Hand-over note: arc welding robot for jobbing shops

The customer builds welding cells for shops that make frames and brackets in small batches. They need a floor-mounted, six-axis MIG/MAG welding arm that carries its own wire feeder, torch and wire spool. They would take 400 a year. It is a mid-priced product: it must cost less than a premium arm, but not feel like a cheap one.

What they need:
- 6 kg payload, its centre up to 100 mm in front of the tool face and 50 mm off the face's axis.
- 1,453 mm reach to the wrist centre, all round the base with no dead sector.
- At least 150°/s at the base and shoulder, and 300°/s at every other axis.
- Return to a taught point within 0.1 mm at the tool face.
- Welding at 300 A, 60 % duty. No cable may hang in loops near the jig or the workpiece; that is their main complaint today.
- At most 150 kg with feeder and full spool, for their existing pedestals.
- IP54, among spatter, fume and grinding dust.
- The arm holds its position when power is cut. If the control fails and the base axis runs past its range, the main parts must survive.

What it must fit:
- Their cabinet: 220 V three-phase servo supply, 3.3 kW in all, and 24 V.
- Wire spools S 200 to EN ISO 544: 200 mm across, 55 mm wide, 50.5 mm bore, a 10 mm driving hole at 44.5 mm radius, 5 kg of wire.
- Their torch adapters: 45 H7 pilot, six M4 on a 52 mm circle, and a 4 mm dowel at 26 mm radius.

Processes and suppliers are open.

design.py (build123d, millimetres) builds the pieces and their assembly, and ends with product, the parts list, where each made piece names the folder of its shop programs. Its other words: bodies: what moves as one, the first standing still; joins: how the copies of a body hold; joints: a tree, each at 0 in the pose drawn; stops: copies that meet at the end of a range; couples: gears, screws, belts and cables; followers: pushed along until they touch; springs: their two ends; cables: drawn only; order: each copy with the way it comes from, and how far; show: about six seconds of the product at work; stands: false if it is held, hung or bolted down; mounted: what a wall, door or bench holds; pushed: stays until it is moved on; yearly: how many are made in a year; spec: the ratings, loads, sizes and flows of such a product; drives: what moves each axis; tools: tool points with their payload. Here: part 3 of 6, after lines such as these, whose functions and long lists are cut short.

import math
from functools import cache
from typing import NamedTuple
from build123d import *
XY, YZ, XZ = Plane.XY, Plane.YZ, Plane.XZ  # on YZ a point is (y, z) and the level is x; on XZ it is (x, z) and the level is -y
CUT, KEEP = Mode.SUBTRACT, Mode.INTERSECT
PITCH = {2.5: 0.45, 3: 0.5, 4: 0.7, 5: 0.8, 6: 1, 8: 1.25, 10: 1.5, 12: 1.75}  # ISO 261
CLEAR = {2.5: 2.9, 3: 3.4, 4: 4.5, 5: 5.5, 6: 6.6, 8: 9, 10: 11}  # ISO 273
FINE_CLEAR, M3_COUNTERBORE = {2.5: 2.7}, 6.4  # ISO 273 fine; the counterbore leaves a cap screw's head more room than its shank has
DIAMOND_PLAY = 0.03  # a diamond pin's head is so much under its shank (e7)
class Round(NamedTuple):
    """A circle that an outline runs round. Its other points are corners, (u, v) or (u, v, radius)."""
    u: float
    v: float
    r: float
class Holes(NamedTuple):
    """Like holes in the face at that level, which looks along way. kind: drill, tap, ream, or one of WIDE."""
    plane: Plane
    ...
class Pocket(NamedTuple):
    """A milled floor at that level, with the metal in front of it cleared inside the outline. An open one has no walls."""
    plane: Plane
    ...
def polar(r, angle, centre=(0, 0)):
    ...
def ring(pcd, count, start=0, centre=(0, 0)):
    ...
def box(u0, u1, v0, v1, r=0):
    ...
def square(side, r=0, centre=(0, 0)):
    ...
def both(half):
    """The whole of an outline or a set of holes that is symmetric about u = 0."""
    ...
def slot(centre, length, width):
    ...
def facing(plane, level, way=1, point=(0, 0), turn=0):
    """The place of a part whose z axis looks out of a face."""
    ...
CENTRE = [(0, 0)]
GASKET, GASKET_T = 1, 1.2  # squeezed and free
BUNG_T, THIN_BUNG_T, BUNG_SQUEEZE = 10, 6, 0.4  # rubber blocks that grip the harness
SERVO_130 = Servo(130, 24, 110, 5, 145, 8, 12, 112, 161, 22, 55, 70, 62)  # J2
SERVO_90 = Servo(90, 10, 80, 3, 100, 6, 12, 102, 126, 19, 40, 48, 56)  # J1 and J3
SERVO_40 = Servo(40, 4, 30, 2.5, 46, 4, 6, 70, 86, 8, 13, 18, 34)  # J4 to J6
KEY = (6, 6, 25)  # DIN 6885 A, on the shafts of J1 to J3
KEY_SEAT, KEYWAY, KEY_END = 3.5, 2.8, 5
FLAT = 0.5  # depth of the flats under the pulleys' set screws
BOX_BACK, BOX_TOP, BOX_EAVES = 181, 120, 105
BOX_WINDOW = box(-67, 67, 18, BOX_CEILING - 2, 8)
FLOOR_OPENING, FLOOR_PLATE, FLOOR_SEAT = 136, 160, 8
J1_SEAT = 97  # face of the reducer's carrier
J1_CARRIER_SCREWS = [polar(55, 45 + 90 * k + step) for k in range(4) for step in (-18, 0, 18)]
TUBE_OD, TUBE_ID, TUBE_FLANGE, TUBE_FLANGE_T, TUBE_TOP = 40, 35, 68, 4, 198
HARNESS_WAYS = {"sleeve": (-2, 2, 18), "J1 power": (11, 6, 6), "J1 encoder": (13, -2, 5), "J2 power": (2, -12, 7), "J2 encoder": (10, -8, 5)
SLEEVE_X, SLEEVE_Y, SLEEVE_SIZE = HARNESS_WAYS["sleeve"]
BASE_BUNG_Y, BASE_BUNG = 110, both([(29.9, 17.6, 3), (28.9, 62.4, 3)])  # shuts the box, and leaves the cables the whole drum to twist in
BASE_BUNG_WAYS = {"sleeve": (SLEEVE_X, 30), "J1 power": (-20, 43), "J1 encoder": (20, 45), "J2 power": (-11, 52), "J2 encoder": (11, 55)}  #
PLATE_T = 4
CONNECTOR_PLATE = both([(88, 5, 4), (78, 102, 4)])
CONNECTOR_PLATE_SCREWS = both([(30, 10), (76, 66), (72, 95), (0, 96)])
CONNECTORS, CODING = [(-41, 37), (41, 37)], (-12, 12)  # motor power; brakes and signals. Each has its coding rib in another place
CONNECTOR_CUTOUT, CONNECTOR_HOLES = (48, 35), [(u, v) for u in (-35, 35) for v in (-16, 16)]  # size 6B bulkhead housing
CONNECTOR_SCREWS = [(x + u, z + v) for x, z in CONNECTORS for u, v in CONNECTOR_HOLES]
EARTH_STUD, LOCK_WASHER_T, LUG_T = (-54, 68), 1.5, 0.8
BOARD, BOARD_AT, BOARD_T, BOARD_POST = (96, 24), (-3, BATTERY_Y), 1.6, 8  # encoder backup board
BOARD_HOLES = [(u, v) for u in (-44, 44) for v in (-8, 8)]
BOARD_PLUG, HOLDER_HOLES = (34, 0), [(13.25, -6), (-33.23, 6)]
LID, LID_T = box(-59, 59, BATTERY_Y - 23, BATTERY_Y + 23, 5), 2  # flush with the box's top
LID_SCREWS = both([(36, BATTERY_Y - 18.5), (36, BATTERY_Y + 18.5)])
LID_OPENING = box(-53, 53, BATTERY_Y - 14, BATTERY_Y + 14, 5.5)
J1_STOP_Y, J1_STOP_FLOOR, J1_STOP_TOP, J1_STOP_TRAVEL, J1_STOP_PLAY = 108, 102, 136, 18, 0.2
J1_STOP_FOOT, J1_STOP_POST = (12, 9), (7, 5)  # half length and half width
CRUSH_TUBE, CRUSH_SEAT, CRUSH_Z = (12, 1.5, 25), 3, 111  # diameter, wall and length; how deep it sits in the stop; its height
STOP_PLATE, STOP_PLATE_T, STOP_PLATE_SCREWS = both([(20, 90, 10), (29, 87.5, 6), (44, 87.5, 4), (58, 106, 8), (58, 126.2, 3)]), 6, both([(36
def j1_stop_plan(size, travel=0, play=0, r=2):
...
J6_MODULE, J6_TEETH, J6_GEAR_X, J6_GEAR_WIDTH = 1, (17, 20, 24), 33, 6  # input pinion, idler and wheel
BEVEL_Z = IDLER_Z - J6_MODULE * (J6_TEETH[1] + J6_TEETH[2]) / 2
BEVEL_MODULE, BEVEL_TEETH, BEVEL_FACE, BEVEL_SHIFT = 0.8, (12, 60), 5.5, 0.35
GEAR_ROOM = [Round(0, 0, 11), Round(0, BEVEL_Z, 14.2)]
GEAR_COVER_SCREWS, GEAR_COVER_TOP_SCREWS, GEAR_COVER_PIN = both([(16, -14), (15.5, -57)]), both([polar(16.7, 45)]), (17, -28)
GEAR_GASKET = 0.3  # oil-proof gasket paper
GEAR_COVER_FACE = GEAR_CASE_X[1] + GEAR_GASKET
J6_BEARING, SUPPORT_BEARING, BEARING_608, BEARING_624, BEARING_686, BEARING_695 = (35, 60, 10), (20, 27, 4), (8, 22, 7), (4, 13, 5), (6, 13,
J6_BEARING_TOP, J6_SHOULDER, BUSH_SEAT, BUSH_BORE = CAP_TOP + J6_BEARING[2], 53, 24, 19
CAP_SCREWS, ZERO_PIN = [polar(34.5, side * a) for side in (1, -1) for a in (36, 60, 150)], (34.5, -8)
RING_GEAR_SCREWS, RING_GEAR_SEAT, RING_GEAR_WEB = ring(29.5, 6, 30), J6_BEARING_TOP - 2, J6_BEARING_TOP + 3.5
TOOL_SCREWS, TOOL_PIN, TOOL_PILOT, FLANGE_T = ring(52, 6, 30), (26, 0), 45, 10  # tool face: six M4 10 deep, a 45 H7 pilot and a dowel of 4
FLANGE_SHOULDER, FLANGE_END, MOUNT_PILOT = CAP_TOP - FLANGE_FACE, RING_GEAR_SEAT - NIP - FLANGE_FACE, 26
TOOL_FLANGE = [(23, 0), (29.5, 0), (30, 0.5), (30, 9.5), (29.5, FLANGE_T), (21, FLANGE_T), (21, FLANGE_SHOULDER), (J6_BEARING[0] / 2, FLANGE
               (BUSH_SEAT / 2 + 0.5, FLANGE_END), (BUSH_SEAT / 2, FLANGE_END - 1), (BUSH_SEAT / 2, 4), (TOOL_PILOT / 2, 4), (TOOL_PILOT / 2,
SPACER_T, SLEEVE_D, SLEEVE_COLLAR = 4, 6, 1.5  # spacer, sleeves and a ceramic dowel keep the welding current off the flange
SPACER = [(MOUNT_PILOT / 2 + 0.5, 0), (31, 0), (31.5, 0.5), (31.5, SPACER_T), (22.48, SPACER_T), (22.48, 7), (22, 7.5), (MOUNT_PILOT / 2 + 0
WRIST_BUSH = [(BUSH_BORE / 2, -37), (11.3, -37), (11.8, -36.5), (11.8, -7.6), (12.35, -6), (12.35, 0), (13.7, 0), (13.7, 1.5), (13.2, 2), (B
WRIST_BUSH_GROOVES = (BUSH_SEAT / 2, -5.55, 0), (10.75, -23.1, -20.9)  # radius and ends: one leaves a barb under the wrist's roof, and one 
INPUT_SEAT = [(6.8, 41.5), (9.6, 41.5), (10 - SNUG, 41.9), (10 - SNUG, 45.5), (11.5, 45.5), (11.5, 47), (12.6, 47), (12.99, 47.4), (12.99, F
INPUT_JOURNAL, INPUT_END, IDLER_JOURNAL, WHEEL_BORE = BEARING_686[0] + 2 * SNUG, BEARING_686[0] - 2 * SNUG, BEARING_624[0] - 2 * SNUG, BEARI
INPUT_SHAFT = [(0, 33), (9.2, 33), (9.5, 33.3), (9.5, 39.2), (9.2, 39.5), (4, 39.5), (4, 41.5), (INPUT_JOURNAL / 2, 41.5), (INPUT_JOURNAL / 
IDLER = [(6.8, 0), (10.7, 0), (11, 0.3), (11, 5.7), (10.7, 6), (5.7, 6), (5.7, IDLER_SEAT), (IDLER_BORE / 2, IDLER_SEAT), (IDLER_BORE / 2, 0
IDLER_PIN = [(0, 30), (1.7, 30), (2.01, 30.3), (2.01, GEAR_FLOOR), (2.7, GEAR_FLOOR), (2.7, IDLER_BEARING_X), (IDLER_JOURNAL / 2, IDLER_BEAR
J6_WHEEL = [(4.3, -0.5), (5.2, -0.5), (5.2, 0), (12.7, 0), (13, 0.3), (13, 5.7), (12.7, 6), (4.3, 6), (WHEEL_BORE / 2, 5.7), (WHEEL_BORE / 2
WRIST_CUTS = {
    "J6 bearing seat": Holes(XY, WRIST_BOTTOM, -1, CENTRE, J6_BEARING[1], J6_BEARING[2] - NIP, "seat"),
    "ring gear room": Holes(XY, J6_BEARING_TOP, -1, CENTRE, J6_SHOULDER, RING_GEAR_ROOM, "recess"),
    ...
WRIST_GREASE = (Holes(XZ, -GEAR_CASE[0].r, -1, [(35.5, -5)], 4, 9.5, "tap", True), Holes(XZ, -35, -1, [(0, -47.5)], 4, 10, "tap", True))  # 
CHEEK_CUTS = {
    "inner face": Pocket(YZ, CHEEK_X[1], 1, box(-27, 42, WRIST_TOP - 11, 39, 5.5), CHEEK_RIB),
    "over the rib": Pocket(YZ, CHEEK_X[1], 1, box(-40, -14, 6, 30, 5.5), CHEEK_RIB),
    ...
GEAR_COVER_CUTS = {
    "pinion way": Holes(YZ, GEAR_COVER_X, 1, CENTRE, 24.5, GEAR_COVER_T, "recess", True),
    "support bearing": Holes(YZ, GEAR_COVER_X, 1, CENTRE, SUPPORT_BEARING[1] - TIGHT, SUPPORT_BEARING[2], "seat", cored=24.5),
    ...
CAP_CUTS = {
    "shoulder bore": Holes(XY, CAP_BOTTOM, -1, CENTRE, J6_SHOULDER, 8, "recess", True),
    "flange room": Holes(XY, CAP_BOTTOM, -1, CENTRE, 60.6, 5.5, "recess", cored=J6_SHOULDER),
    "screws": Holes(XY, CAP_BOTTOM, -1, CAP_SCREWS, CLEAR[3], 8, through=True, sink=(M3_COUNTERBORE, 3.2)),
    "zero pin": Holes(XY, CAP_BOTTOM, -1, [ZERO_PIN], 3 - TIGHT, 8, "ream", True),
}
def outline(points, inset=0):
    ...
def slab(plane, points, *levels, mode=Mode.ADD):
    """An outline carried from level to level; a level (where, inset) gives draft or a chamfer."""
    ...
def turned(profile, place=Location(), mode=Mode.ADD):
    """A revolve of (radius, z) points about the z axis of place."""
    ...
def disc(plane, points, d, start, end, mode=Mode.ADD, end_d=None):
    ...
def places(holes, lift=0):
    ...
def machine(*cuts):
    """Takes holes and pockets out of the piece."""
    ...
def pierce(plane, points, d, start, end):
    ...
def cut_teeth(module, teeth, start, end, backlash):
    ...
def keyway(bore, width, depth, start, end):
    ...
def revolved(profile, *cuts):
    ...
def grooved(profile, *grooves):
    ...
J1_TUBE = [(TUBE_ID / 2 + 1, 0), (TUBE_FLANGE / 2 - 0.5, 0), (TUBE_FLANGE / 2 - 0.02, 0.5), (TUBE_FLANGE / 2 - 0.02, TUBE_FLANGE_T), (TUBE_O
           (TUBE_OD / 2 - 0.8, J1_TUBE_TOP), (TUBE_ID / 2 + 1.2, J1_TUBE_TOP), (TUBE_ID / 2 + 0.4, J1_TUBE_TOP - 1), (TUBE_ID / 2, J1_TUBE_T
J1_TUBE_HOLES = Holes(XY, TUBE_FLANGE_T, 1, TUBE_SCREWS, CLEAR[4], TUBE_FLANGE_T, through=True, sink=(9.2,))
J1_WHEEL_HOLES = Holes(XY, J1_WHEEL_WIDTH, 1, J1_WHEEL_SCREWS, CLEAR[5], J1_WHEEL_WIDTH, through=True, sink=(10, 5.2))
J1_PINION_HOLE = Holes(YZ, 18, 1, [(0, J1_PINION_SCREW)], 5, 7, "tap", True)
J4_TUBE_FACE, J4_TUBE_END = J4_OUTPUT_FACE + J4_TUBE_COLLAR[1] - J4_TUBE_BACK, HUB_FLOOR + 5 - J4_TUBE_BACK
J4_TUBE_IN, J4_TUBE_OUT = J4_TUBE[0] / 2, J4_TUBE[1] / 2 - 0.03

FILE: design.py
J4_GUIDE_TUBE = [(J4_TUBE_IN + 0.7, 0), (J4_TUBE_OUT - 0.3, 0), (J4_TUBE_OUT, 0.3), (J4_TUBE_OUT, J4_TUBE_FACE - 1.8), (J4_TUBE_COLLAR[0] / 2, J4_TUBE_FACE - 1.8), (J4_TUBE_COLLAR[0] / 2, J4_TUBE_FACE), (J4_TUBE_OUT, J4_TUBE_FACE),
                 (J4_TUBE_OUT, J4_TUBE_END - 0.3), (J4_TUBE_OUT - 0.3, J4_TUBE_END), (J4_TUBE_IN + 0.7, J4_TUBE_END), (J4_TUBE_IN, J4_TUBE_END - 2), (J4_TUBE_IN, 2)]
TOOL_FLANGE_CUTS = {
    "tool screws": Holes(XY, 0, -1, TOOL_SCREWS, 4, FLANGE_T, "tap", True),
    "tool pin": Holes(XY, 0, -1, [TOOL_PIN], 4.02, FLANGE_T, "ream", True),
    "zero notch": Pocket(XY.rotated((0, 0, math.degrees(math.atan2(*ZERO_PIN[::-1])))), 4, -1, slot((31, 0), 3, 2 * ZERO_NOTCH), 4),  # faces the cap's zero pin
    "ring gear screws": Holes(XY, FLANGE_END, 1, RING_GEAR_SCREWS, 2.5, 6, "tap"),
}
SPACER_CUTS = {
    "screws": Holes(XY, 0, -1, TOOL_SCREWS, CLEAR[4], SPACER_T, through=True),
    "pin": Holes(XY, 0, -1, [TOOL_PIN], 4.1, SPACER_T, through=True),
}
INPUT_SEAT_HOLES = Holes(XY, FORK_WEB + 3, 1, SEAT_SCREWS, CLEAR[3], 3, through=True, sink=(6.9,))
INPUT_SHAFT_FLAT = Pocket(YZ, BEARING_686[0] / 2 - FLAT, 1, box(-5, 5, PULLEY_X + 1, 69, 2.2), 1)
SPINDLE_CUTS = {
    "flange screws": Holes(XY, SPINDLE_FLANGE, 1, SPINDLE_SCREWS, CLEAR[5], SPINDLE_FLANGE, through=True, sink=(10, 5)),
    "flat": Pocket(XY, HUB_WEB - 2, 1, box(SPINDLE_FLAT, SPINDLE_FLAT + 14, -14, 14, 5.5), SPINDLE_END - HUB_WEB + 2),
    "cap screw": Holes(XY, SPINDLE_END, 1, CENTRE, 8, 20, "tap"),
}
WHEEL_KEY, WHEEL_KEYWAY = (2, 2, 6), 1  # DIN 6885 A


def make_j1_guide_tube():
    return revolved(J1_TUBE, J1_TUBE_HOLES)


def make_j1_wheel():
    with BuildPart() as wheel:
        turned(J1_WHEEL)
        cut_teeth(J1_MODULE, J1_WHEEL_TEETH, 0, J1_WHEEL_WIDTH, J1_BACKLASH)
        machine(J1_WHEEL_HOLES)
    return wheel.part


def make_j1_pinion():
    with BuildPart() as pinion:
        turned(J1_PINION)
        cut_teeth(J1_MODULE, J1_PINION_TEETH, 0, J1_WHEEL_WIDTH + 2, J1_BACKLASH)
        keyway(SERVO_90.shaft, KEY[0], KEYWAY, 0, 40)
        machine(J1_PINION_HOLE)
    return pinion.part


def make_j4_guide_tube():
    return revolved(J4_GUIDE_TUBE)


def make_tool_flange():
    return revolved(TOOL_FLANGE, *TOOL_FLANGE_CUTS.values())


def make_insulating_spacer():
    return revolved(SPACER, *SPACER_CUTS.values())


def make_wrist_bush():
    return grooved(WRIST_BUSH, *WRIST_BUSH_GROOVES)


def make_j6_input_seat():
    return revolved(INPUT_SEAT, INPUT_SEAT_HOLES)


def make_j6_input_shaft():
    with BuildPart() as shaft:
        turned(INPUT_SHAFT)
        cut_teeth(J6_MODULE, J6_TEETH[0], J6_GEAR_X, J6_GEAR_X + J6_GEAR_WIDTH + 0.5, J6_BACKLASH)
        machine(INPUT_SHAFT_FLAT)
    return shaft.part


def make_j6_idler():
    with BuildPart() as idler:
        turned(IDLER)
        cut_teeth(J6_MODULE, J6_TEETH[1], 0, J6_GEAR_WIDTH, J6_BACKLASH)
    return idler.part

def make_idler_pin():
    return revolved(IDLER_PIN)


def make_j6_wheel():
    with BuildPart() as wheel:
        turned(J6_WHEEL)
        cut_teeth(J6_MODULE, J6_TEETH[2], 0, J6_GEAR_WIDTH, J6_BACKLASH)
        keyway(WHEEL_BORE, WHEEL_KEY[0], WHEEL_KEYWAY, -1, 7)
    return wheel.part


def make_feeder_insulator():
    return revolved(INSULATOR)


def make_feeder_washer():
    return revolved(FEEDER_WASHER)


def make_spool_spindle():
    return revolved(SPINDLE, *SPINDLE_CUTS.values())


def make_spool_hub():
    with BuildPart() as hub:
        add(grooved(SPOOL_HUB, HUB_RELIEF))
        machine(HUB_PIN)
    return hub.part


def make_spool_cap():
    """Knurled hand nut."""
    return revolved(SPOOL_CAP)


def make_drag_spring():
    return revolved(tube(DRAG_SPRING["outer"] - 2 * DRAG_SPRING["wire"], DRAG_SPRING["outer"], 0, DRAG_SPRING["fitted_length"]))


# ---------------------------------------------------------------- milled pieces
PINION_ROOF, PINION_ROOF_TOP = box(14, GEAR_CASE_X[0] + 1, -GEAR_CASE[0].r, GEAR_CASE[0].r), BEVEL_Z + 14
ZERO_BLOCK_CUTS = {
    "screws": Holes(XY, ZERO_HEIGHT, 1, ZERO_SCREWS, CLEAR[3], ZERO_HEIGHT, through=True, sink=(M3_COUNTERBORE, 3.2)),
    "sight notch": Pocket(XY, ZERO_HEIGHT - 1.5, 1, box(-ZERO_NOTCH, ZERO_NOTCH, -100, -86, 1.1), 1.5),
}
CRUSH_SEATS = {f"{side} tube seat": Holes(YZ, way * J1_STOP_FOOT[0], way, [(J1_STOP_Y, CRUSH_Z)], CRUSH_TUBE[0] + 0.2, CRUSH_SEAT, "recess") for side, way in (("left", 1), ("right", -1))}
STOP_BLOCK_HOLES = Holes(XY, STOP_HEIGHT, 1, STOP_SCREWS, CLEAR[8], STOP_HEIGHT, through=True, sink=(14, 8))


def make_wrist_body():
    with BuildPart() as body:
        slab(XY, WRIST_PLAN, WRIST_BOTTOM, WRIST_TOP)
        slab(YZ, GEAR_CASE, *GEAR_CASE_X)
        slab(XY, PINION_ROOF, WRIST_TOP, PINION_ROOF_TOP)
        machine(*WRIST_CUTS.values(), *WRIST_GREASE)
    return body.part


def make_wrist_cheek():
    with BuildPart() as cheek:
        slab(YZ, CHEEK, CHEEK_X[0], CHEEK_X[1] + CHEEK_RIB)
        machine(*CHEEK_CUTS.values())
    return cheek.part


def make_gear_cover():
    with BuildPart() as cover:
        slab(YZ, GEAR_CASE, GEAR_COVER_FACE, GEAR_COVER_X)
        machine(*GEAR_COVER_CUTS.values())
    return cover.part


def make_bearing_cap():
    with BuildPart() as cap:
        slab(XY, CAP_PLAN, CAP_BOTTOM, CAP_TOP)
        machine(*CAP_CUTS.values())
    return cap.part


def make_zero_block():
    with BuildPart() as block:
        slab(XY, ZERO_BLOCK, 0, ZERO_HEIGHT)
        machine(*ZERO_BLOCK_CUTS.values())
    return block.part


def make_j1_stop():
    with BuildPart() as stop:
        slab(XY, j1_stop_plan(J1_STOP_FOOT), J1_STOP_FLOOR, BOX_TOP - J1_STOP_PLAY)
        slab(XY, j1_stop_plan(J1_STOP_POST, r=1), J1_STOP_FLOOR, J1_STOP_TOP)
        machine(*CRUSH_SEATS.values())
    return stop.part


def make_crush_tube():
    d, wall, length = CRUSH_TUBE
    return revolved(tube(d - 2 * wall, d, 0, length))


def make_stop_block():
    with BuildPart() as block:
        slab(XY, STOP_BLOCK, 0, STOP_HEIGHT)
        machine(STOP_BLOCK_HOLES)
    return block.part


# ---------------------------------------------------------------- flat pieces
class Blank(NamedTuple):
    """A flat piece on z = 0: its outline (or diameter), round holes as (points, d), windows, and holes that are drilled after cutting."""
    t: float
    edge: object
    holes: tuple = ()
    windows: tuple = ()
    drilled: tuple = ()


def flat(blank):
    with BuildPart() as piece:
        if isinstance(blank.edge, list):
            slab(XY, blank.edge, 0, blank.t)
        else:
            disc(XY, CENTRE, blank.edge, 0, blank.t)
        for points, d in blank.holes:
            pierce(XY, points, d, 0, blank.t)
        for window in blank.windows:
            slab(XY, window, 0, blank.t, mode=CUT)
        machine(*blank.drilled)
    return piece.part


def tapped(points, d, t):
    return Holes(XY, t, 1, points, d, t, "tap", True)


def cutout(x, z):
    return box(x - CONNECTOR_CUTOUT[0] / 2, x + CONNECTOR_CUTOUT[0] / 2, z - CONNECTOR_CUTOUT[1] / 2, z + CONNECTOR_CUTOUT[1] / 2, 3)


FORK_GASKET_WINDOW = [(-435, 27, 3), (-466, 52.5, 4), (-518, 51, 3), (-531, 43, 5), (-546, 47.8, 3), (-628, 38.8, 3), (-641, 31, 5), (-655, 35.8, 3), (-700, 31, 100), (-764, 31, 3), (-786, 12, 8),
                      (-786, -12, 8), (-764, -31, 3), (-715, -31, 100), (-654, -26.8, 3), (-641, -18, 5), (-628, -25, 3), (-595, -23, 100), (-545, -28.4, 3), (-531, -22, 5), (-517, -31.4, 3), (-457, -38, 3), (-442, -27, 5), (-429, 20, 3)]
REAR_GASKET_WINDOW = [(-22, 98, 4), (22, 98, 4), (42, 108, 10), (102, 108, 5), (102, 152, 5), (58, 159, 10), (20, 198, 8), (-20, 198, 8), (-46.5, 171, 8), (-46.5, 125, 8)]
REAR_GROMMET_HOLE = 22  # passes the whole torch cable
KEYED_HOLE = [(-SPINDLE_NOSE / 2 - 0.2, side * (SPINDLE_NOSE / 2 + 0.2), SPINDLE_NOSE / 2) for side in (1, -1)] + [(SPINDLE_FLAT + 0.2, side * (SPINDLE_NOSE / 2 + 0.2), 3) for side in (-1, 1)]
EYE_HOLES = Holes(XY, EYE_PLATE_T, 1, EYE_SCREWS, CLEAR[4], EYE_PLATE_T, through=True, sink=(9.2,))
BLANKS = {
    "Connector plate": Blank(PLATE_T, CONNECTOR_PLATE, ((CONNECTOR_PLATE_SCREWS, CLEAR[4]),), tuple(cutout(*at) for at in CONNECTORS),
                             (tapped(CONNECTOR_SCREWS, 4, PLATE_T), tapped([EARTH_STUD], 6, PLATE_T))),
    "Connector gasket": Blank(GASKET_T, CONNECTOR_PLATE, ((CONNECTOR_PLATE_SCREWS, CLEAR[4]),), (BOX_WINDOW,)),
    "Floor plate": Blank(2, FLOOR_PLATE, ((BASE_CUTS["floor plate screws"].points, CLEAR[4]),)),
    "Box lid": Blank(LID_T, LID, ((LID_SCREWS, CLEAR[4]),)),
    "Lid gasket": Blank(GASKET_T, LID, ((LID_SCREWS, CLEAR[4]),), (LID_OPENING,)),
    "Stop plate": Blank(STOP_PLATE_T, STOP_PLATE, ((STOP_PLATE_SCREWS, CLEAR[5]),), (j1_stop_plan(J1_STOP_POST, J1_STOP_TRAVEL + 16, 0.6, 2),)),
    "Stop pad": Blank(STOP_PAD_T, STOP_PAD),
    "Keyed washer": Blank(KEYED_WASHER[1], KEYED_WASHER[0], (), (KEYED_HOLE,)),
    "Base bung": Blank(THIN_BUNG_T, BASE_BUNG, tuple(([at], HARNESS_WAYS[name][2]) for name, at in BASE_BUNG_WAYS.items())),
    "Neck bung": Blank(NECK_BUNG_T, NECK_BUNG, ((NECK_BUNG_LEADS, WRIST_LEAD_D), ([NECK_BUNG_EARTH], 3))),
    "Forearm bung": Blank(THIN_BUNG_T, FOREARM_BUNG, ((FOREARM_BUNG_LEADS, WRIST_LEAD_D), ([(0, TORCH_CABLE_Z)], TORCH_CABLE_D + 0.4))),
    **{name: Blank(BUNG_T, edge, (([(x, y)], HARNESS_WAYS["sleeve"][2]),)) for name, (x, y, _, edge) in ARM_BUNGS.items()},
    "J1 dog": Blank(DOG_T, DOG, (), (), (Holes(XY, DOG_T, 1, DOG_SCREWS, CLEAR[6], DOG_T, through=True),)),
    "Harness bracket": Blank(HARNESS_BRACKET_T, HARNESS_BRACKET, ((HARNESS_BRACKET_SCREWS, CLEAR[4]),)),
    "Eye plate": Blank(EYE_PLATE_T, EYE_PLATE, (([EYE], EYE_D),), (), (EYE_HOLES,)),
    "Drag washer": Blank(DRAG_WASHER[2], DRAG_WASHER[1], ((CENTRE, DRAG_WASHER[0]),)),
    "Rear plate": Blank(REAR_PLATE_T, BELT_CASE, ((REAR_PLATE_SCREWS, CLEAR[3]), ([J4_AXIS], REAR_GROMMET_HOLE))),
    "Rear gasket": Blank(GASKET_T, BELT_CASE, ((REAR_PLATE_SCREWS, CLEAR[3]),), (REAR_GASKET_WINDOW,)),
    "Pulley guard": Blank(GUARD_T, GUARD, ((GUARD_POSTS, CLEAR[3]), ([J4_AXIS], GUARD_EYE))),
    "Gear gasket": Blank(GEAR_GASKET, GEAR_CASE, ((GEAR_COVER_SCREWS, CLEAR[3]), (GEAR_COVER_TOP_SCREWS, CLEAR[2.5]), ([GEAR_COVER_PIN], 3.2)), (GEAR_ROOM,)),
    "Spool washer": Blank(SPOOL_WASHER[2], SPOOL_WASHER[1], ((CENTRE, SPOOL_WASHER[0]),)),
    "Side plate": Blank(SIDE_PLATE_T, SIDE_PLATE, ((SIDE_PLATE_SCREWS, CLEAR[3]),)),
    "Motor plate": Blank(MOTOR_PLATE_T, MOTOR_PLATE, ((CENTRE, SERVO_40.pilot + 0.2), (ring(SERVO_40.pcd, 4, 45), CLEAR[4])), tuple(slot(p, BELT_SLACK, CLEAR[4]) for p in MOTOR_PLATE_SLOTS)),
    "Fork gasket": Blank(GASKET_T, FORK, ((FORK_SCREWS, CLEAR[3]),), (FORK_GASKET_WINDOW,)),
}


def make_connector_plate():
    return flat(BLANKS["Connector plate"])


def make_connector_gasket():
    return flat(BLANKS["Connector gasket"])


def make_floor_plate():
    return flat(BLANKS["Floor plate"])


def make_box_lid():
    return flat(BLANKS["Box lid"])


def make_lid_gasket():
    return flat(BLANKS["Lid gasket"])


def make_base_bung():
    return flat(BLANKS["Base bung"])


def make_stop_plate():
    return flat(BLANKS["Stop plate"])


def make_stop_pad():
    return flat(BLANKS["Stop pad"])


def make_keyed_washer():
    return flat(BLANKS["Keyed washer"])


def make_neck_bung():
    return flat(BLANKS["Neck bung"])


def make_forearm_bung():
    return flat(BLANKS["Forearm bung"])


def make_root_bung():
    return flat(BLANKS["Root bung"])


def make_head_bung():
    return flat(BLANKS["Head bung"])


def make_j1_dog():
    return flat(BLANKS["J1 dog"])


def make_harness_bracket():
    return flat(BLANKS["Harness bracket"])


def make_eye_plate():
    return flat(BLANKS["Eye plate"])


def make_drag_washer():
    return flat(BLANKS["Drag washer"])


def make_rear_plate():
    return flat(BLANKS["Rear plate"])


def make_rear_gasket():
    return flat(BLANKS["Rear gasket"])


def make_side_plate():
    return flat(BLANKS["Side plate"])


def make_pulley_guard():
    return flat(BLANKS["Pulley guard"]._replace(drilled=(GUARD_CHAMFER,)))


def make_gear_gasket():
    return flat(BLANKS["Gear gasket"])


def make_spool_washer():
    return flat(BLANKS["Spool washer"])


def make_motor_plate():
    return flat(BLANKS["Motor plate"])


def make_fork_gasket():
    return flat(BLANKS["Fork gasket"])


def make_backup_board():
    return flat(Blank(BOARD_T, box(-BOARD[0] / 2, BOARD[0] / 2, -BOARD[1] / 2, BOARD[1] / 2), ((BOARD_HOLES, 3.2), (HOLDER_HOLES, 2.6))))


# ---------------------------------------------------------------- bent and formed pieces
def make_feeder_shelf():
    x, t, r = SHELF_X, SHELF_T, SHELF_R
    with BuildPart() as shelf:
        slab(XZ, [(x, SHELF_LIP), (x, 0, r + t), (x + r + t, 0), (x + r + t, t), (x + t, t, r), (x + t, SHELF_LIP)], -SHELF_Y[1], -SHELF_Y[0])
        slab(XY, [(x + r + t, SHELF_Y[0]), *SHELF_PLAN, (x + r + t, SHELF_Y[1])], 0, t)
        pierce(XY, SHELF_SCREWS, CLEAR[6], 0, t)
        pierce(XY, [FEEDER_LEAD_HOLE], FEEDER_LEAD_D, 0, t)
        machine(tapped(FEEDER_SCREWS, 5, t))
    return shelf.part


def make_bay_cover():
    (y0, y1), t, r = BAY_Y, BAY_T, BAY_R
    with BuildPart() as cover:
        slab(YZ, [(y1, 0), (y1, t), (y0 + t, t, r), (y0 + t, BAY_LIP), (y0, BAY_LIP), (y0, 0, r + t)], -BAY_HALF, BAY_HALF)
        pierce(XY, BAY_SCREWS, CLEAR[3], 0, t)
    return cover.part


def make_bay_seal():
    """Foam strip along the bay cover's sides, and across the top of its lip."""
    (y0, y1), t, r, foam = BAY_Y, BAY_T, BAY_R, BAY_FOAM
    with BuildPart() as seal:
        for way in (1, -1):
            slab(YZ, [(y1, -foam), (y1, t), (y0 + t, t, r), (y0 + t, BAY_LIP), (y0 - foam, BAY_LIP), (y0 - foam, -foam, r + t + foam)], way * BAY_HALF, way * (BAY_HALF + foam))
        slab(YZ, box(y0 + t, y0 + t + foam, BAY_LIP - 3.5, BAY_LIP), -BAY_HALF - foam, BAY_HALF + foam)
    return seal.part


BRACKET_THREADS = (Holes(YZ, BRACKET_X + BRACKET_T, 1, [(SPOOL_AT[0] + u, SPOOL_AT[1] + v) for u, v in SPINDLE_SCREWS], 5, BRACKET_T, "tap", True), Holes(BRACKET_TOP, 0, 1, EYE_SCREWS, 4, BRACKET_T, "tap", True))
BRACKET_FOOT_HOLES = Holes(YZ, SIDE_FACE, -1, SPOOL_BRACKET_SCREWS, CLEAR[6], BRACKET_T, through=True)


def bracket_upright():
    """The spool bracket's upright, between its two bends, as (y, z)."""
    head = lambda along, down: tuple(BRACKET_TOP.from_local_coords((0, along, -down)))[1:]
    half, low, bend = BRACKET_HEAD_WIDTH / 2, BRACKET_Z[1] + BEND_R + BRACKET_T, BEND_R + BRACKET_T
    return [(BRACKET_Y[0], low), (BRACKET_Y[1], low), (BRACKET_Y[1] + 4, 262, 20), head(half, bend + 3), head(half, bend), head(-half, bend), head(-half, bend + 3), (106, 318, 30), (BRACKET_Y[0], 284, 20)]


def make_spool_bracket():
    t, r, (z0, z1), x0, x1 = BRACKET_T, BEND_R, BRACKET_Z, SIDE_FACE, BRACKET_X
    with BuildPart() as bracket:
        slab(XZ, [(x0, z0), (x0 + t, z0), (x0 + t, z1, r), (x1 + t, z1, r + t), (x1 + t, z1 + r + t), (x1, z1 + r + t), (x1, z1 + t, r), (x0, z1 + t, r + t)], -BRACKET_Y[1], -BRACKET_Y[0])
        slab(YZ, bracket_upright(), x1, x1 + t)
        lip = [(0, -r - t), (t, -r - t), (t, -t, r), (BRACKET_LIP, -t), (BRACKET_LIP, 0), (0, 0, r + t)]
        slab(Plane(BRACKET_TOP.origin, (1, 0, 0), -BRACKET_TOP.y_dir), lip, -BRACKET_HEAD_WIDTH / 2, BRACKET_HEAD_WIDTH / 2)
        machine(*BRACKET_THREADS, BRACKET_FOOT_HOLES)
    return bracket.part


COVER_DRAFT, COVER_CORNER = 3, 10
COVER_HOLES = Holes(XY, COVER_T, 1, SPINDLE_SCREWS, 6, COVER_T, through=True)


def cover_inside(depth):
    return [(0, COVER_T), (COVER_R - 5, COVER_T, COVER_CORNER), (COVER_R - 5 + (depth - COVER_T) * math.tan(math.radians(COVER_DRAFT)), depth), (0, depth)]


COVER_WINDOW, COVER_WINDOW_FLOOR = [(0, 0), polar(135, COVER_GAP[0]), polar(185, sum(COVER_GAP) / 2), polar(135, COVER_GAP[1])], 22


def make_spool_cover():
    with BuildPart() as cover:
        add(Solid.revolve(XZ * outline(cover_inside(COVER_DEPTH), -COVER_T).intersect(outline(box(0, 200, 0, COVER_DEPTH))).face(), 360, Axis.Z))
        turned(cover_inside(COVER_DEPTH + 1), mode=CUT)
        slab(XY, COVER_WINDOW, COVER_WINDOW_FLOOR, COVER_DEPTH + 1, mode=CUT)  # the wire leaves here
        machine(COVER_HOLES)
    return cover.part


# ---------------------------------------------------------------- standard parts
HEADS = {"ISO4762": {2.5: (4.5, 2.5, 2), 3: (5.5, 3, 2.5), 4: (7, 4, 3), 5: (8.5, 5, 4), 6: (10, 6, 5), 8: (13, 8, 6)},  # diameter, height, key
         "ISO7380": {3: (5.7, 1.65, 2), 4: (7.6, 2.2, 2.5), 5: (9.5, 2.75, 3), 6: (10.5, 3.3, 4), 8: (14, 4.4, 5)},
         "ISO10642": {3: (6.72, 1.86, 2), 4: (8.96, 2.48, 2.5)},
         "ISO4026": {3: (3, 0, 1.5), 4: (4, 0, 2), 5: (5, 0, 2.5), 6: (6, 0, 3)}}


@cache
def make_screw(standard, d, length):
    across, height, key = HEADS[standard][d]
    r, big, tip = d / 2, across / 2, 0.12 * d
    head = {"ISO4762": [(r, 0), (big, 0), (big, 0.9 * height), (big - 0.1 * height, height)], "ISO7380": [(r, 0), (big, 0), (big, 0.15 * height), (0.8 * big, 0.7 * height), (0.5 * big, height)],
            "ISO10642": [(r, -height), (big, 0)], "ISO4026": [(r, 0)]}[standard]
    top = head[-1][1]
    with BuildPart() as screw:
        turned([(0, -length), (r - tip, -length), (r, tip - length), *head, (0, top)])
        slab(XY, ring(key / math.cos(math.pi / 6), 6), top - (0.55 * height or 0.5 * d), top, mode=CUT)
    return screw.part


def tube(inner, outer, start, end):
    return [(inner / 2, start), (outer / 2, start), (outer / 2, end), (inner / 2, end)]


def raceway(bore, outside, width, play=0, margin=0):
    """The inner ring's outside, with the groove by which the balls keep the two rings together."""
    r, groove = (bore + 0.32 * (outside - bore)) / 2 + play, 0.06 * (outside - bore)
    return [(r, margin), (r, 0.25 * width), (r - groove, 0.4 * width), (r - groove, 0.6 * width), (r, 0.75 * width), (r, width - margin)]


@cache
def make_inner_ring(bore, outside, width):
    return revolved([(bore / 2, 0), *raceway(bore, outside, width), (bore / 2, width)])


@cache
def make_outer_ring(bore, outside, width):
    """With the balls and seals."""
    land = outside / 2 - 0.16 * (outside - bore)
    return revolved([(land, 0.3), (land, 0), (outside / 2, 0), (outside / 2, width), (land, width), (land, width - 0.3), *raceway(bore, outside, width, 0.05, 0.3)[::-1]])


def make_shaft_seal(bore, outside, width):
    r, big = bore / 2, outside / 2 + 0.12
    return revolved([(r + 0.6, 0), (big, 0), (big, width), (big - 1.5, width), (big - 1.5, 1.5), (r + 2.2, 1.5), (r + 2.2, width - 1.5), (r + 0.8, width - 1.5), (r, width - 2.5)])


def make_sealing_ring(bore, outside, width):
    """A small seal with one lip and no spring."""
    r, big = bore / 2, outside / 2 + 0.05
    return revolved([(r - 0.1, 0), (r + 0.5, 0), (r + 1.2, width - 0.7), (big - 0.8, width - 0.7), (big - 0.8, 0), (big, 0), (big, width), (r + 0.7, width)])


@cache
def make_o_ring(bore, cord):
    with BuildPart() as seal:
        Torus((bore + cord) / 2, cord / 2)
    return seal.part


def o_ring_groove(bore, cord, level, way):
    turned(tube(bore - 0.2, bore + 2.6 * cord, level, level - way * 0.8 * cord), mode=CUT)


@cache
def make_key(width, height, length):
    with BuildPart() as key:
        slab(YZ, [Round(0, side * (length - width) / 2, width / 2) for side in (-1, 1)], 0, height)
    return key.part


@cache
def make_dowel(d, length):
    return revolved([(0, 0), (0.4 * d, 0), (d / 2, 0.1 * d), (d / 2, length - 0.1 * d), (0.4 * d, length), (0, length)])


def make_diamond_pin(d, shank, head, land):
    """A round shank, and a head that is relieved along x down to two lands."""
    r, top = (d - DIAMOND_PLAY) / 2, shank + head
    with BuildPart() as pin:
        turned([(0, 0), (0.4 * d, 0), (d / 2, 0.1 * d), (d / 2, shank), (r, shank), (r, top - 0.2 * d), (0.35 * d, top), (0, top)])
        crest = math.sqrt(r**2 - land**2 / 4)
        for way in (1, -1):
            slab(XY, [(way * land / 2, d), (way * land / 2, crest), (way * 0.35 * d, 0), (way * land / 2, -crest), (way * land / 2, -d), (way * d, -d), (way * d, d)], shank, top, mode=CUT)
    return pin.part


def make_post(height, stud):
    with BuildPart() as post:
        slab(XY, ring(6.35, 6), 0, height)
        disc(XY, CENTRE, 3, -stud, 0)
        pierce(XY, CENTRE, 3, height - 6, height)
    return post.part


def make_washer(bore, outside, t):
    return revolved(tube(bore, outside, 0, t))


def make_lock_washer(d):
    return make_washer(d + 0.3, 1.5 * d + 2, LOCK_WASHER_T)


def make_earth_lug(d):
    """Ring terminal; its barrel points to -y."""
    with BuildPart() as lug:
        slab(XY, [Round(0, 0, 0.75 * d + 1), (-2, -d - 4), (2, -d - 4)], 0, LUG_T)
        disc(XZ, [(0, 2.4)], 4.6, d + 3, d + 10)
        pierce(XY, CENTRE, d + 0.3, 0, LUG_T)
    return lug.part


def make_earth_nut():
    with BuildPart() as nut:
        slab(XY, ring(11.5, 6), 0, 5.2)
        pierce(XY, CENTRE, 6, 0, 5.2)
    return nut.part


def make_buffer():
    d, height, stud, length = BUFFER
    return revolved([(0, -length), (stud / 2, -length), (stud / 2, 0), (d / 2, 0), (d / 2, height, 2), (0, height)])


def make_end_cap():
    return revolved([(0, 0), (16.12, 0), (16.12, 7), (14.5, 7), (14.5, 1.5), (0, 1.5)])


def make_hub_plug():
    r = HUB_BORE / 2 + 0.1
    return revolved([(r - 1.5, -6), (r - 0.5, -6), (r, -5), (r, 0), (r + 3, 0), (r + 3, 2, 1), (4, 2), (3.5, 1), (0, 1), (0, 0), (r - 1.5, 0)])


def make_harness_grommet():
    r, bore, wall = GROMMET_HOLE / 2, SLEEVE_SIZE / 2, NECK_WALL - NECK_HALF - GROMMET_FACE
    return revolved([(bore, -wall - 2.5), (r - 1, -wall - 2.5), (r + 0.8, -wall), (r, -wall), (r, 0), (r + 2.5, 0), (r + 2.5, 3, 2), (bore + 3.5, 4), (bore + 2.5, 9), (bore, 9)])


def make_torch_cable_grommet():
    r = REAR_GROMMET_HOLE / 2
    return revolved([(POWER_PIN_D / 2, -1), (r + 1, -1), (r + 1, 0), (r, 0), (r, REAR_PLATE_T), (r + 2, REAR_PLATE_T), (r + 2, REAR_PLATE_T + 2, 1), (POWER_PIN_D / 2, REAR_PLATE_T + 2)])


def make_feeder_lead_grommet():
    r = FEEDER_LEAD_D / 2
    return revolved([(2.2, -SHELF_T), (r - 0.5, -SHELF_T), (r + 0.2, 1 - SHELF_T), (r + 0.2, 0), (r + 2, 0), (r + 2, 2, 1), (2.2, 2)])

def make_lead_grommet(name):
    _, hole, leads = GLANDS[name]
    r, back = hole / 2, -NECK_WALL - 2
    with BuildPart() as grommet:
        turned([(0, back), (r - 1, back), (r + 0.8, -NECK_WALL), (r, -NECK_WALL), (r, 0), (r + 2, 0), (r + 2, 1.5, 1), (0, 1.5)])
        for u, v, d in leads.values():
            pierce(XY, [(u, v)], d, back, 1.5)
    return grommet.part


def make_conduit_bushing():
    r = EYE_D / 2
    return revolved([(CONDUIT_D / 2, -1.5), (r + 1, -1.5), (r + 1, 0), (r, 0), (r, EYE_PLATE_T), (r + 0.35, EYE_PLATE_T), (r - 1, EYE_PLATE_T + 2), (CONDUIT_D / 2, EYE_PLATE_T + 2)])


def make_torch_sleeve():
    return revolved([(2.1, -TORCH_PLATE + 0.2), (SLEEVE_D / 2, -TORCH_PLATE + 0.2), (SLEEVE_D / 2, 0), (4.5, 0), (4.5, SLEEVE_COLLAR), (2.1, SLEEVE_COLLAR)])


def make_p_clip(size, screw):
    """Rubber-lined; the leads run along x."""
    bore, outside, width, reach = size
    with BuildPart() as clip:
        disc(YZ, [(-reach, outside / 2)], outside, -width / 2, width / 2)
        slab(XY, [(-width / 2, 1 - reach), (width / 2, 1 - reach), (width / 2, 6, 4), (-width / 2, 6, 4)], 0, CLIP_TAB)
        pierce(YZ, [(-reach, outside / 2)], bore, -width, width)
        pierce(XY, CENTRE, screw + 0.3, 0, CLIP_TAB)
    return clip.part


CLIP_TAB = 1.6
SOCKET_FLANGE = 6  # with its own gasket


def make_connector_socket(coding=CODING[0]):
    """Size 6B bulkhead housing with its insert and locking lever."""
    with BuildPart() as socket:
        slab(XY, box(-40, 40, -21.5, 21.5, 4), 0, SOCKET_FLANGE)
        slab(XY, box(-29, 29, -20, 20, 4), SOCKET_FLANGE, 24)
        slab(XY, box(-22, 22, -16, 16, 2), -14, 0)
        slab(XY, box(-23, 23, -17, 17, 2), 12, 24, mode=CUT)
        slab(XY, box(coding - 2, coding + 2, -18, -12), 12, 24)
        slab(YZ, [(19, 13), (25, 13, 2), (25, 19), (36, 20.5, 1), (36, 23.5, 1), (19, 23.5)], -20, 20)
        pierce(XY, CONNECTOR_HOLES, CLEAR[4], 0, SOCKET_FLANGE)
    return socket.part


def make_connector_hood(coding=CODING[0]):
    with BuildPart() as hood:
        slab(XY, box(-30, 30, -21.5, 21.5, 4), 24, 30, (30.01, 1.5), (45, 1.5), (72, 4))
        slab(XY, box(-23, 23, -17, 17, 2), 12, 24)
        slab(XY, box(coding - 2.2, coding + 2.2, -18, -11.8), 12, 24, mode=CUT)
        for way in (1, -1):
            slab(YZ, [(-11, 50, 2), (11, 50, 2), (9, 68, 2), (-9, 68, 2)], way * 25.5, way * 31, mode=CUT)
            for v in (-6, 6):
                slab(YZ, box(v - 1.5, v + 1.5, 32, 44, 1), way * 28, way * 30)  # grip ribs
        pierce(XY, CENTRE, 20, 60, 72)
    return hood.part


def make_signal_socket():
    return make_connector_socket(CODING[1])


def make_signal_hood():
    return make_connector_hood(CODING[1])


# ---------------------------------------------------------------- servo motors
def motor_rooms(m):
    """Where the rotor's core and the brake lie, from the flange's face."""
    return (-0.62 * m.body, -m.flange - 2), (-m.body + 2, -0.68 * m.body)


PLUGS = {"power": (17, 14, 11), "encoder": (9, 10, 8), "hybrid": (12, 11, 9)}  # spigot, height and outlet of the angled plugs
SOCKETS = {  # the mouths, in the motor's coordinates; the plug's key points along x
    SERVO_130: {"power": facing(XZ, -101, -1, (0, -63), 180), "encoder": facing(XZ, -59, -1, (0, -142), 180)},
    SERVO_90: {"power": facing(XZ, -63, -1, (0, -70), -90), "encoder": facing(XZ, -46, -1, (12, -115), -90)},
    SERVO_40: {"hybrid": facing(XZ, -19.5, -1, (0, -78))}}
PLUG_TURNS = {1: 90, 2: 0, 3: 0, 4: -90, 5: 0, 6: 180}  # each plug's outlet is set against its key
PLUG_NOSE = 4


@cache
def plug_spigot(kind):
    d = PLUGS[kind][0]
    with BuildPart() as spigot:
        disc(XY, CENTRE, d, -6, 0)
        slab(XY, box(0, d / 2 + 1, -1, 1), -6, 0)  # key
    return spigot.part


def make_plug(kind, axis):
    d, height, outlet = PLUGS[kind]
    with BuildPart() as plug:
        turned([(0, 0), (d / 2 + 2, 0), (d / 2 + 2, height, 3), (0, height)])
        disc(YZ.rotated((0, 0, PLUG_TURNS[axis])), [(0, height / 2)], outlet, 0, d / 2 + PLUG_NOSE)
        add(plug_spigot(kind))
    return plug.part


def rear_shaft(m):
    return round(0.7 * m.shaft)


def cover_screws(points, level, d):
    """Heads of the screws that hold a motor's end covers."""
    add([make_screw("ISO4762", d, 3).moved(facing(XY, level, -1, p)) for p in points])


@cache
def make_stator(m):
    """Flange, frame, windings, bearings and power socket."""
    half, notch = m.side / 2, m.pcd / 2 * math.sqrt(0.5) - m.screw - 1.5
    core, brake = motor_rooms(m)
    with BuildPart() as stator:
        slab(XY, square(m.side, m.corner), -m.flange, 0)
        disc(XY, CENTRE, m.pilot - 0.03, 0, m.pilot_height)
        if m is SERVO_40:
            slab(XY, [(u * a, v * b) for u, v, flip in ((1, 1, 1), (-1, 1, -1), (-1, -1, 1), (1, -1, -1)) for a, b in [(half, 13), (13, half)][::flip]], -m.body, -m.flange)
            for z in (-m.flange - 6, -44):
                turned(tube(m.side - 0.8, 2 * m.side, z, z + 0.8), mode=CUT)
            pierce(XY, ring(m.pcd, 4, 45), m.screw, -m.flange - 3, 0)
        else:
            cross = [(u * a, v * b, r) for u, v, flip in ((1, 1, 1), (-1, 1, -1), (-1, -1, 1), (1, -1, -1)) for a, b, r in [(half - 1, notch, 2), (notch, notch, 5), (notch, half - 1, 2)][::flip]]
            slab(XY, cross, -m.body if m is SERVO_130 else -70, -m.flange)
            pierce(XY, ring(m.pcd, 4, 45), CLEAR[m.screw], -m.flange, 0)
            o_ring_groove(m.pilot + 1, 2, 0, 1)
        if m is SERVO_130:
            for u in (-half, half):
                for v in (*range(-38, -12, 6), *range(26, 40, 6)):
                    slab(XY, box(u - 4, u + 4, v - 1.5, v + 1.5), -m.body + 7, -m.flange - 8, mode=CUT)  # cooling ribs
            slab(XZ, box(-17, 17, -81, -45, 3), -half + 2, (-half - 22, 2))
            cover_screws(ring(134, 4, 32), -m.body, 4)
        if m is SERVO_90:
            slab(XY, [polar(half - 1 - 1.2 * (k % 2), 5 * k + 2.5) for k in range(72)], -m.body, -70)  # ribbed brake housing
            slab(XZ, box(-14, 14, -84, -56, 3), -half + 8, (-half - 5, 1))
            cover_screws(ring(77, 4, 20), -m.body, 3)
        if m is not SERVO_40:
            turned([(0, -15), (11.5, -15), (11.5, 0), (0, 0)], SOCKETS[m]["power"])
            add(plug_spigot("power").moved(SOCKETS[m]["power"]), mode=CUT)
        pierce(XY, CENTRE, m.shaft + 0.1, -m.flange - 2, m.pilot_height)
        pierce(XY, CENTRE, m.rotor + 1, core[0] - 0.5, core[1] + 0.5)
        pierce(XY, CENTRE, rear_shaft(m) + 0.1, -m.body, core[0])
        pierce(XY, CENTRE, m.encoder - 6, -m.body, brake[1])
    return stator.part


@cache
def make_rotor(m):
    core, _ = motor_rooms(m)
    with BuildPart() as rotor:
        turned([(0, -m.body - 8), (rear_shaft(m) / 2, -m.body - 8), (rear_shaft(m) / 2, core[0]), (m.rotor / 2, core[0]), (m.rotor / 2, core[1]), (m.shaft / 2, core[1]), (m.shaft / 2, m.shaft_length - 0.5), (m.shaft / 2 - 0.5, m.shaft_length), (0, m.shaft_length)])
        if m is SERVO_40:
            slab(XY, box(m.shaft / 2 - FLAT, 6, -4, 4), 4, m.shaft_length, mode=CUT)
        else:
            add(make_key(*KEY).moved(key_place(m)), mode=CUT)
    return rotor.part


def key_place(m):
    return Pos(m.shaft / 2 - KEY_SEAT, 0, m.shaft_length - KEY_END - KEY[2] / 2)


@cache
def make_brake(m):
    return revolved(tube(rear_shaft(m) + 0.2, m.encoder - 6, -m.body, motor_rooms(m)[1][1]))


@cache
def make_encoder(m):
    with BuildPart() as encoder:
        turned([(0, -m.length), (m.encoder / 2, -m.length, 2), (m.encoder / 2, -m.body), (0, -m.body)])
        if m is SERVO_130:
            slab(XY, square(m.encoder + 2, 9), -m.body - 8, -m.body)
            for u in (-1, 1):
                for v in (-21, -17, -13, -9, 9, 13, 17, 21):
                    slab(XY, box(u * 15, u * 31, v - 1, v + 1), -m.length + 7, -m.body - 8)  # fins
            slab(XZ, box(-14, 14, -156, -128, 3), -22, (-44, 1))
            cover_screws(ring(74, 4, 45), -m.body - 8, 3)
            pierce(XY, CENTRE, m.encoder - 9, -m.length, 0.8 - m.length)  # leaves a rim
            turned([(0, -16), (10.5, -16), (10.5, 0), (0, 0)], SOCKETS[m]["encoder"])
        elif m is SERVO_90:
            slab(XY, square(m.encoder + 4, 16), -m.body - 5, -m.body)
            cover_screws(ring(64, 4, 45), -m.body - 5, 2.5)
            turned([(0, -28), (6.5, -28), (6.5, 0), (0, 0)], SOCKETS[m]["encoder"])
        else:
            slab(XY, both([(13, -19.5), (19.5, -13), (19.5, 13), (13, 19.5)]), (-m.length, 0.8), 0.8 - m.length, -m.body)
        kind = "hybrid" if m is SERVO_40 else "encoder"
        add(plug_spigot(kind).moved(SOCKETS[m][kind]), mode=CUT)
        pierce(XY, CENTRE, rear_shaft(m) + 0.4, -m.body - 8.5, -m.body)
    return encoder.part


# ---------------------------------------------------------------- reducers, with their own output bearings and seals
def threads(*sets):
    """The tapped holes of a bought unit."""
    return [{"male": False, "d": h.d, "pitch": PITCH[h.d], "from": tuple(a.position), "to": tuple(b.position)} for h in sets for a, b in zip(places(h), places(h, -h.depth))]


def seen_from_behind(points):
    return [(u, -v) for u, v in points]


J1_CARRIER_TOP, J1_SLEEVE, J2_SLEEVE, J3_SLEEVE = 146, (42, 52), 36, 32
J1_CARRIER_TAPS = Holes(XY, J1_SEAT, -1, J1_CARRIER_SCREWS, 8, 18, "tap")
J1_SLEEVE_TAPS = Holes(XY, J1_WHEEL_Z, 1, J1_WHEEL_SCREWS, 5, 10, "tap", True)
J2_OUTPUT_TAPS = Holes(XY, J2_FACE - ARM_ROOT_SEAT, 1, seen_from_behind(J2_OUTPUT_SCREWS), 8, 17, "tap")
J3_OUTPUT_TAPS = Holes(XY, J3_SEAT - ARM_HEAD_FACE, 1, J3_OUTPUT_SCREWS, 6, 13, "tap")
J4_CASE_TAPS = Holes(XY, 0, -1, J4_CASE_SCREWS, 4, 9, "tap")
J4_OUTPUT_TAPS = Holes(XY, J4_OUTPUT_FACE - J4_SEAT, 1, J4_OUTPUT_HOLES, 4, 10, "tap")
J4_INPUT_TAPS = Holes(XY, J4_INPUT_FACE - J4_SEAT, -1, J4_INPUT_SCREWS, 3, 5, "tap", True)
J5_CASE_TAPS = Holes(XY, 0, -1, J5_CASE_SCREWS, 3, 6, "tap", True)
J5_OUTPUT_TAPS = Holes(XY, CHEEK_X[0] + 2 - J5_SEAT, 1, J5_OUTPUT_SCREWS, 3, 7, "tap")
O_RINGS = {"J1": (J1_CASE + 1, 2), "J2": (J2_CASE + 1, 2), "J3": (J3_SPIGOT + 1, 1.5), "J1 tube": (TUBE_OD, 2), "J3 output": (65, 1.5), "wrist": (21, 1.5), "J2 outlet": (8, 1.5),
           "motor 90": (SERVO_90.pilot + 1, 2), "motor 130": (SERVO_130.pilot + 1, 2)}


def make_j1_reducer_case():
    d, low, high = J1_FLANGE
    with BuildPart() as case:
        turned([(64.2, 102), (72, 102), (72, low), (d / 2, low), (d / 2, high), (J1_CASE / 2 - 0.01, high), (J1_CASE / 2 - 0.01, 145), (J1_CASE / 2 - 1, J1_CARRIER_TOP), (64.2, J1_CARRIER_TOP)])
        turned(tube(J1_CARRIER, J1_CARRIER + 8, 112, 136), mode=CUT)
        pierce(XY, J1_CASE_SCREWS, CLEAR[6], low, high)
        o_ring_groove(*O_RINGS["J1"], high, 1)
    return case.part


def make_j1_reducer_carrier():
    r = J1_CARRIER / 2 - 0.01
    gland = [(21, J1_SEAT + 7), (20.2, J1_SEAT + 6), (20.2, J1_SEAT + 2.6), (21.6, J1_SEAT + 2.6), (21.6, J1_SEAT)]  # of the guide tube's O-ring
    return revolved([*gland, (r - 0.5, J1_SEAT), (r, J1_SEAT + 0.5), (r, 112.05), (r + 3.95, 112.05), (r + 3.95, 135.95), (r, 135.95), (r, J1_CARRIER_TOP), (26.05, J1_CARRIER_TOP), (26.05, 120), (21, 120)], J1_CARRIER_TAPS)


def make_j1_reducer_centre_shaft():
    inner, outer = (d / 2 for d in J1_SLEEVE)
    return revolved([(inner, 120.05), (outer, 120.05), (outer, J1_WHEEL_Z - 10), (47, J1_WHEEL_Z - 10), (47, J1_WHEEL_Z), (30.99, J1_WHEEL_Z), (30.99, J1_WHEEL_Z + 2.5), (inner, J1_WHEEL_Z + 2.5)], J1_SLEEVE_TAPS)


def make_j2_reducer_case():
    r = J2_CASE / 2 - 0.01
    with BuildPart() as case:
        turned([(64.2, -31), (r - 1, -31), (r, -30), (r, 0), (J2_FLANGE[0] / 2, 0), (J2_FLANGE[0] / 2, J2_FLANGE[1], 1), (r, J2_FLANGE[1]), (r, 13), (64.2, 13), (64.2, 4), (68, 4), (68, -22), (64.2, -22)])
        pierce(XY, J2_CASE_SCREWS, CLEAR[6], 0, J2_FLANGE[1])
        pierce(XY, seen_from_behind([J2_ZERO]), ZERO_HOLE + 1, 0, J2_FLANGE[1])
        pierce(XY, seen_from_behind([J2_CASE_PIN]), 5.02, 0, J2_FLANGE[1])
        o_ring_groove(*O_RINGS["J2"], 0, -1)
    return case.part


def make_j2_reducer_carrier():
    r, top = J2_CARRIER / 2 - 0.01, J2_FACE - ARM_ROOT_SEAT
    bore, cord = O_RINGS["J2 outlet"]
    outlet = Holes(XY, top, 1, seen_from_behind([J2_OUTLET]), 5, top + 30, through=True, sink=(bore + 2.6 * cord, 0.8 * cord))
    return revolved([(J2_SLEEVE / 2 + 0.5, -30), (r, -30), (r, -21.95), (67.95, -21.95), (67.95, 3.95), (r, 3.95), (r, top - 0.5), (r - 0.5, top), (0, top), (0, 15), (J2_SLEEVE / 2 + 0.5, 15)], J2_OUTPUT_TAPS, outlet)


def input_gear(m, d, module, teeth):
    """The gear that comes with a cycloidal reducer: a keyed sleeve on the motor's shaft, and a solid pinion 8 wide beyond the shaft's end."""
    floor, tip = m.shaft_length + 0.5, module * (teeth / 2 + 1)
    with BuildPart() as gear:
        disc(XY, CENTRE, 2 * tip, floor + 3, floor + 11)
        cut_teeth(module, teeth, floor + 3, floor + 11, J1_BACKLASH)
        turned([(m.shaft / 2, 9), (d / 2, 9), (d / 2, floor + 3), (0, floor + 3), (0, floor), (m.shaft / 2, floor)])
        keyway(m.shaft, KEY[0], KEYWAY, 0, m.shaft_length - KEY_END + 1)
        machine(input_gear_tap(m, d))
    return gear.part


def input_gear_tap(m, d):
    return Holes(YZ, -d / 2, -1, [(0, 15)], 5, (d - m.shaft) / 2 + 0.4, "tap", True)


def make_j2_input_gear():
    return input_gear(SERVO_130, J2_SLEEVE, 1.5, 16)


def make_j3_input_gear():
    return input_gear(SERVO_90, J3_SLEEVE, 1.25, 16)


def make_j3_reducer_case():
    r, (d, t) = J3_SPIGOT / 2 - 0.01, J3_FLANGE
    with BuildPart() as case:
        turned([(37.2, -3), (r - 0.5, -3), (r, -2.5), (r, 0), (d / 2, 0), (d / 2, t, 1), (45, t), (45, 29), (37.2, 29), (37.2, 22), (40, 22), (40, 4), (37.2, 4)])
        pierce(XY, J3_CASE_SCREWS, CLEAR[5], 0, t)
        o_ring_groove(*O_RINGS["J3"], 0, -1)
    return case.part


def make_j3_reducer_carrier():
    r, top = J3_CARRIER / 2 - 0.01, J3_SEAT - ARM_HEAD_FACE
    with BuildPart() as carrier:
        turned([(J3_SLEEVE / 2 + 0.5, -2), (r, -2), (r, 4.05), (39.95, 4.05), (39.95, 21.95), (r, 21.95), (r, top - 0.5), (r - 0.5, top), (J3_SLEEVE / 2 + 0.5, top)])
        machine(J3_OUTPUT_TAPS)
        o_ring_groove(*O_RINGS["J3 output"], top, 1)
    return carrier.part


def make_j4_reducer_housing():
    case, pilot, output = (d / 2 for d in J4_UNIT)
    return revolved([(23.55, -7), (pilot - 0.8, -7), (pilot - 0.01, -6.2), (pilot - 0.01, 0), (case - 0.5, 0), (case, 0.5), (case, 35), (output + 0.05, 35), (output + 0.05, 22), (23.55, 22)], J4_CASE_TAPS)


def make_j4_reducer_output():
    r, top = J4_UNIT[2] / 2 - 0.01, J4_OUTPUT_TAPS.level
    return revolved([(23.55, 22.05), (r, 22.05), (r, top - 0.5), (r - 0.5, top), (J4_BORE / 2, top), (J4_BORE / 2, top - 2), (23.55, top - 2)], J4_OUTPUT_TAPS)


def make_j4_reducer_input():
    r, low = J4_INPUT_PILOT / 2 - 0.01, J4_INPUT_FACE - J4_SEAT
    return revolved([(J4_BORE / 2, low), (r - 0.3, low), (r, low + 0.3), (r, low + 5), (23.5, low + 5), (23.5, 36), (J4_BORE / 2, 36)], J4_INPUT_TAPS)


def make_j5_reducer_case():
    case, spigot, output = (d / 2 for d in J5_UNIT)
    return revolved([(4.05, -4), (spigot - 0.5, -4), (spigot - 0.01, -3.5), (spigot - 0.01, 0), (case, 0), (case, 21), (output + 0.05, 21), (output + 0.05, 8), (19.5, 8), (19.5, 0.95), (4.05, 0.95)], J5_CASE_TAPS)


def make_j5_reducer_output():
    r, top = J5_UNIT[2] / 2 - 0.01, J5_OUTPUT_TAPS.level
    return revolved([(0, 8.05), (r, 8.05), (r, top - 0.5), (r - 0.5, top), (14, top), (13, top - 3), (0, top - 3)], J5_OUTPUT_TAPS)


def make_j5_reducer_input():
    end = -PULLEY_X - PULLEY_WIDTH - J5_SEAT
    with BuildPart() as shaft:
        turned([(0, end), (3.5, end), (4, end + 0.5), (4, 1), (19, 1), (19, 7.5), (0, 7.5)])
        slab(XY, box(4 - FLAT, 6, -4, 4), end, end + PULLEY_WIDTH, mode=CUT)
    return shaft.part


# ---------------------------------------------------------------- straight bevel set of J6
def bevel_teeth(teeth, mate, shift, first):
    """Teeth about z that point to the cones' apex at the origin; the heel lies toward -z."""
    m, cone = BEVEL_MODULE, math.atan(teeth / mate)
    reach, pitch = m * math.hypot(teeth, mate) / 2, m * teeth / 2 / math.cos(cone)
    base = pitch * math.cos(math.radians(20))
    roll = lambda r: math.sqrt(max(r**2 / base**2 - 1, 0)) - math.acos(min(base / r, 1))
    half = lambda r: ((math.pi * m / 4 + shift * m * math.tan(math.radians(20)) - BEVEL_BACKLASH / 2) / pitch + roll(pitch) - roll(r)) / math.cos(cone)
    flank = [(h, half(pitch + h)) for h in (m * (shift + f) for f in (-1.6, -0.4, 0.3, 0.95))]
    heel = [Vector(*polar(m * teeth / 2 + h * math.cos(cone), math.degrees(a)), -m * mate / 2 + h * math.sin(cone)) for h, a in [(h, -a) for h, a in flank] + flank[::-1]]
    heel = [p * (reach / p.dot(Vector(math.sin(cone), 0, -math.cos(cone)))) for p in heel]
    tooth = Solid.make_loft([Wire.make_polygon([p * f for p in heel]) for f in (1, 1 - BEVEL_FACE / reach)], ruled=True)
    root = (m * teeth / 2 + m * (shift - 1.25) * math.cos(cone), -m * mate / 2 + m * (shift - 1.25) * math.sin(cone))
    return [tooth.moved(Rot(0, 0, first + 360 * k / teeth)) for k in range(teeth)], root, tuple(v * (1 - BEVEL_FACE / reach) for v in root)


def make_ring_gear():
    teeth, heel, toe = bevel_teeth(*BEVEL_TEETH[::-1], -BEVEL_SHIFT, 180 / BEVEL_TEETH[1])
    seat, back, web = (z - BEVEL_Z for z in (RING_GEAR_SEAT, J6_BEARING_TOP + SHIM, RING_GEAR_WEB))
    bore, spigot = BUSH_SEAT / 2 + 0.2, J6_BEARING[0] / 2 - 0.01
    with BuildPart() as gear:
        turned([(bore, seat), (spigot, seat), (spigot, back), (21, back), (21, back + 0.6), (heel[0] + 0.4, back + 0.6), (heel[0] + 0.4, heel[1] - 0.1), (toe[0] - 0.6, toe[1] + 0.15), (toe[0] - 1, web), (bore, web)])
        add(teeth)
        pierce(XY, RING_GEAR_SCREWS, CLEAR[2.5], seat, web)
    return gear.part
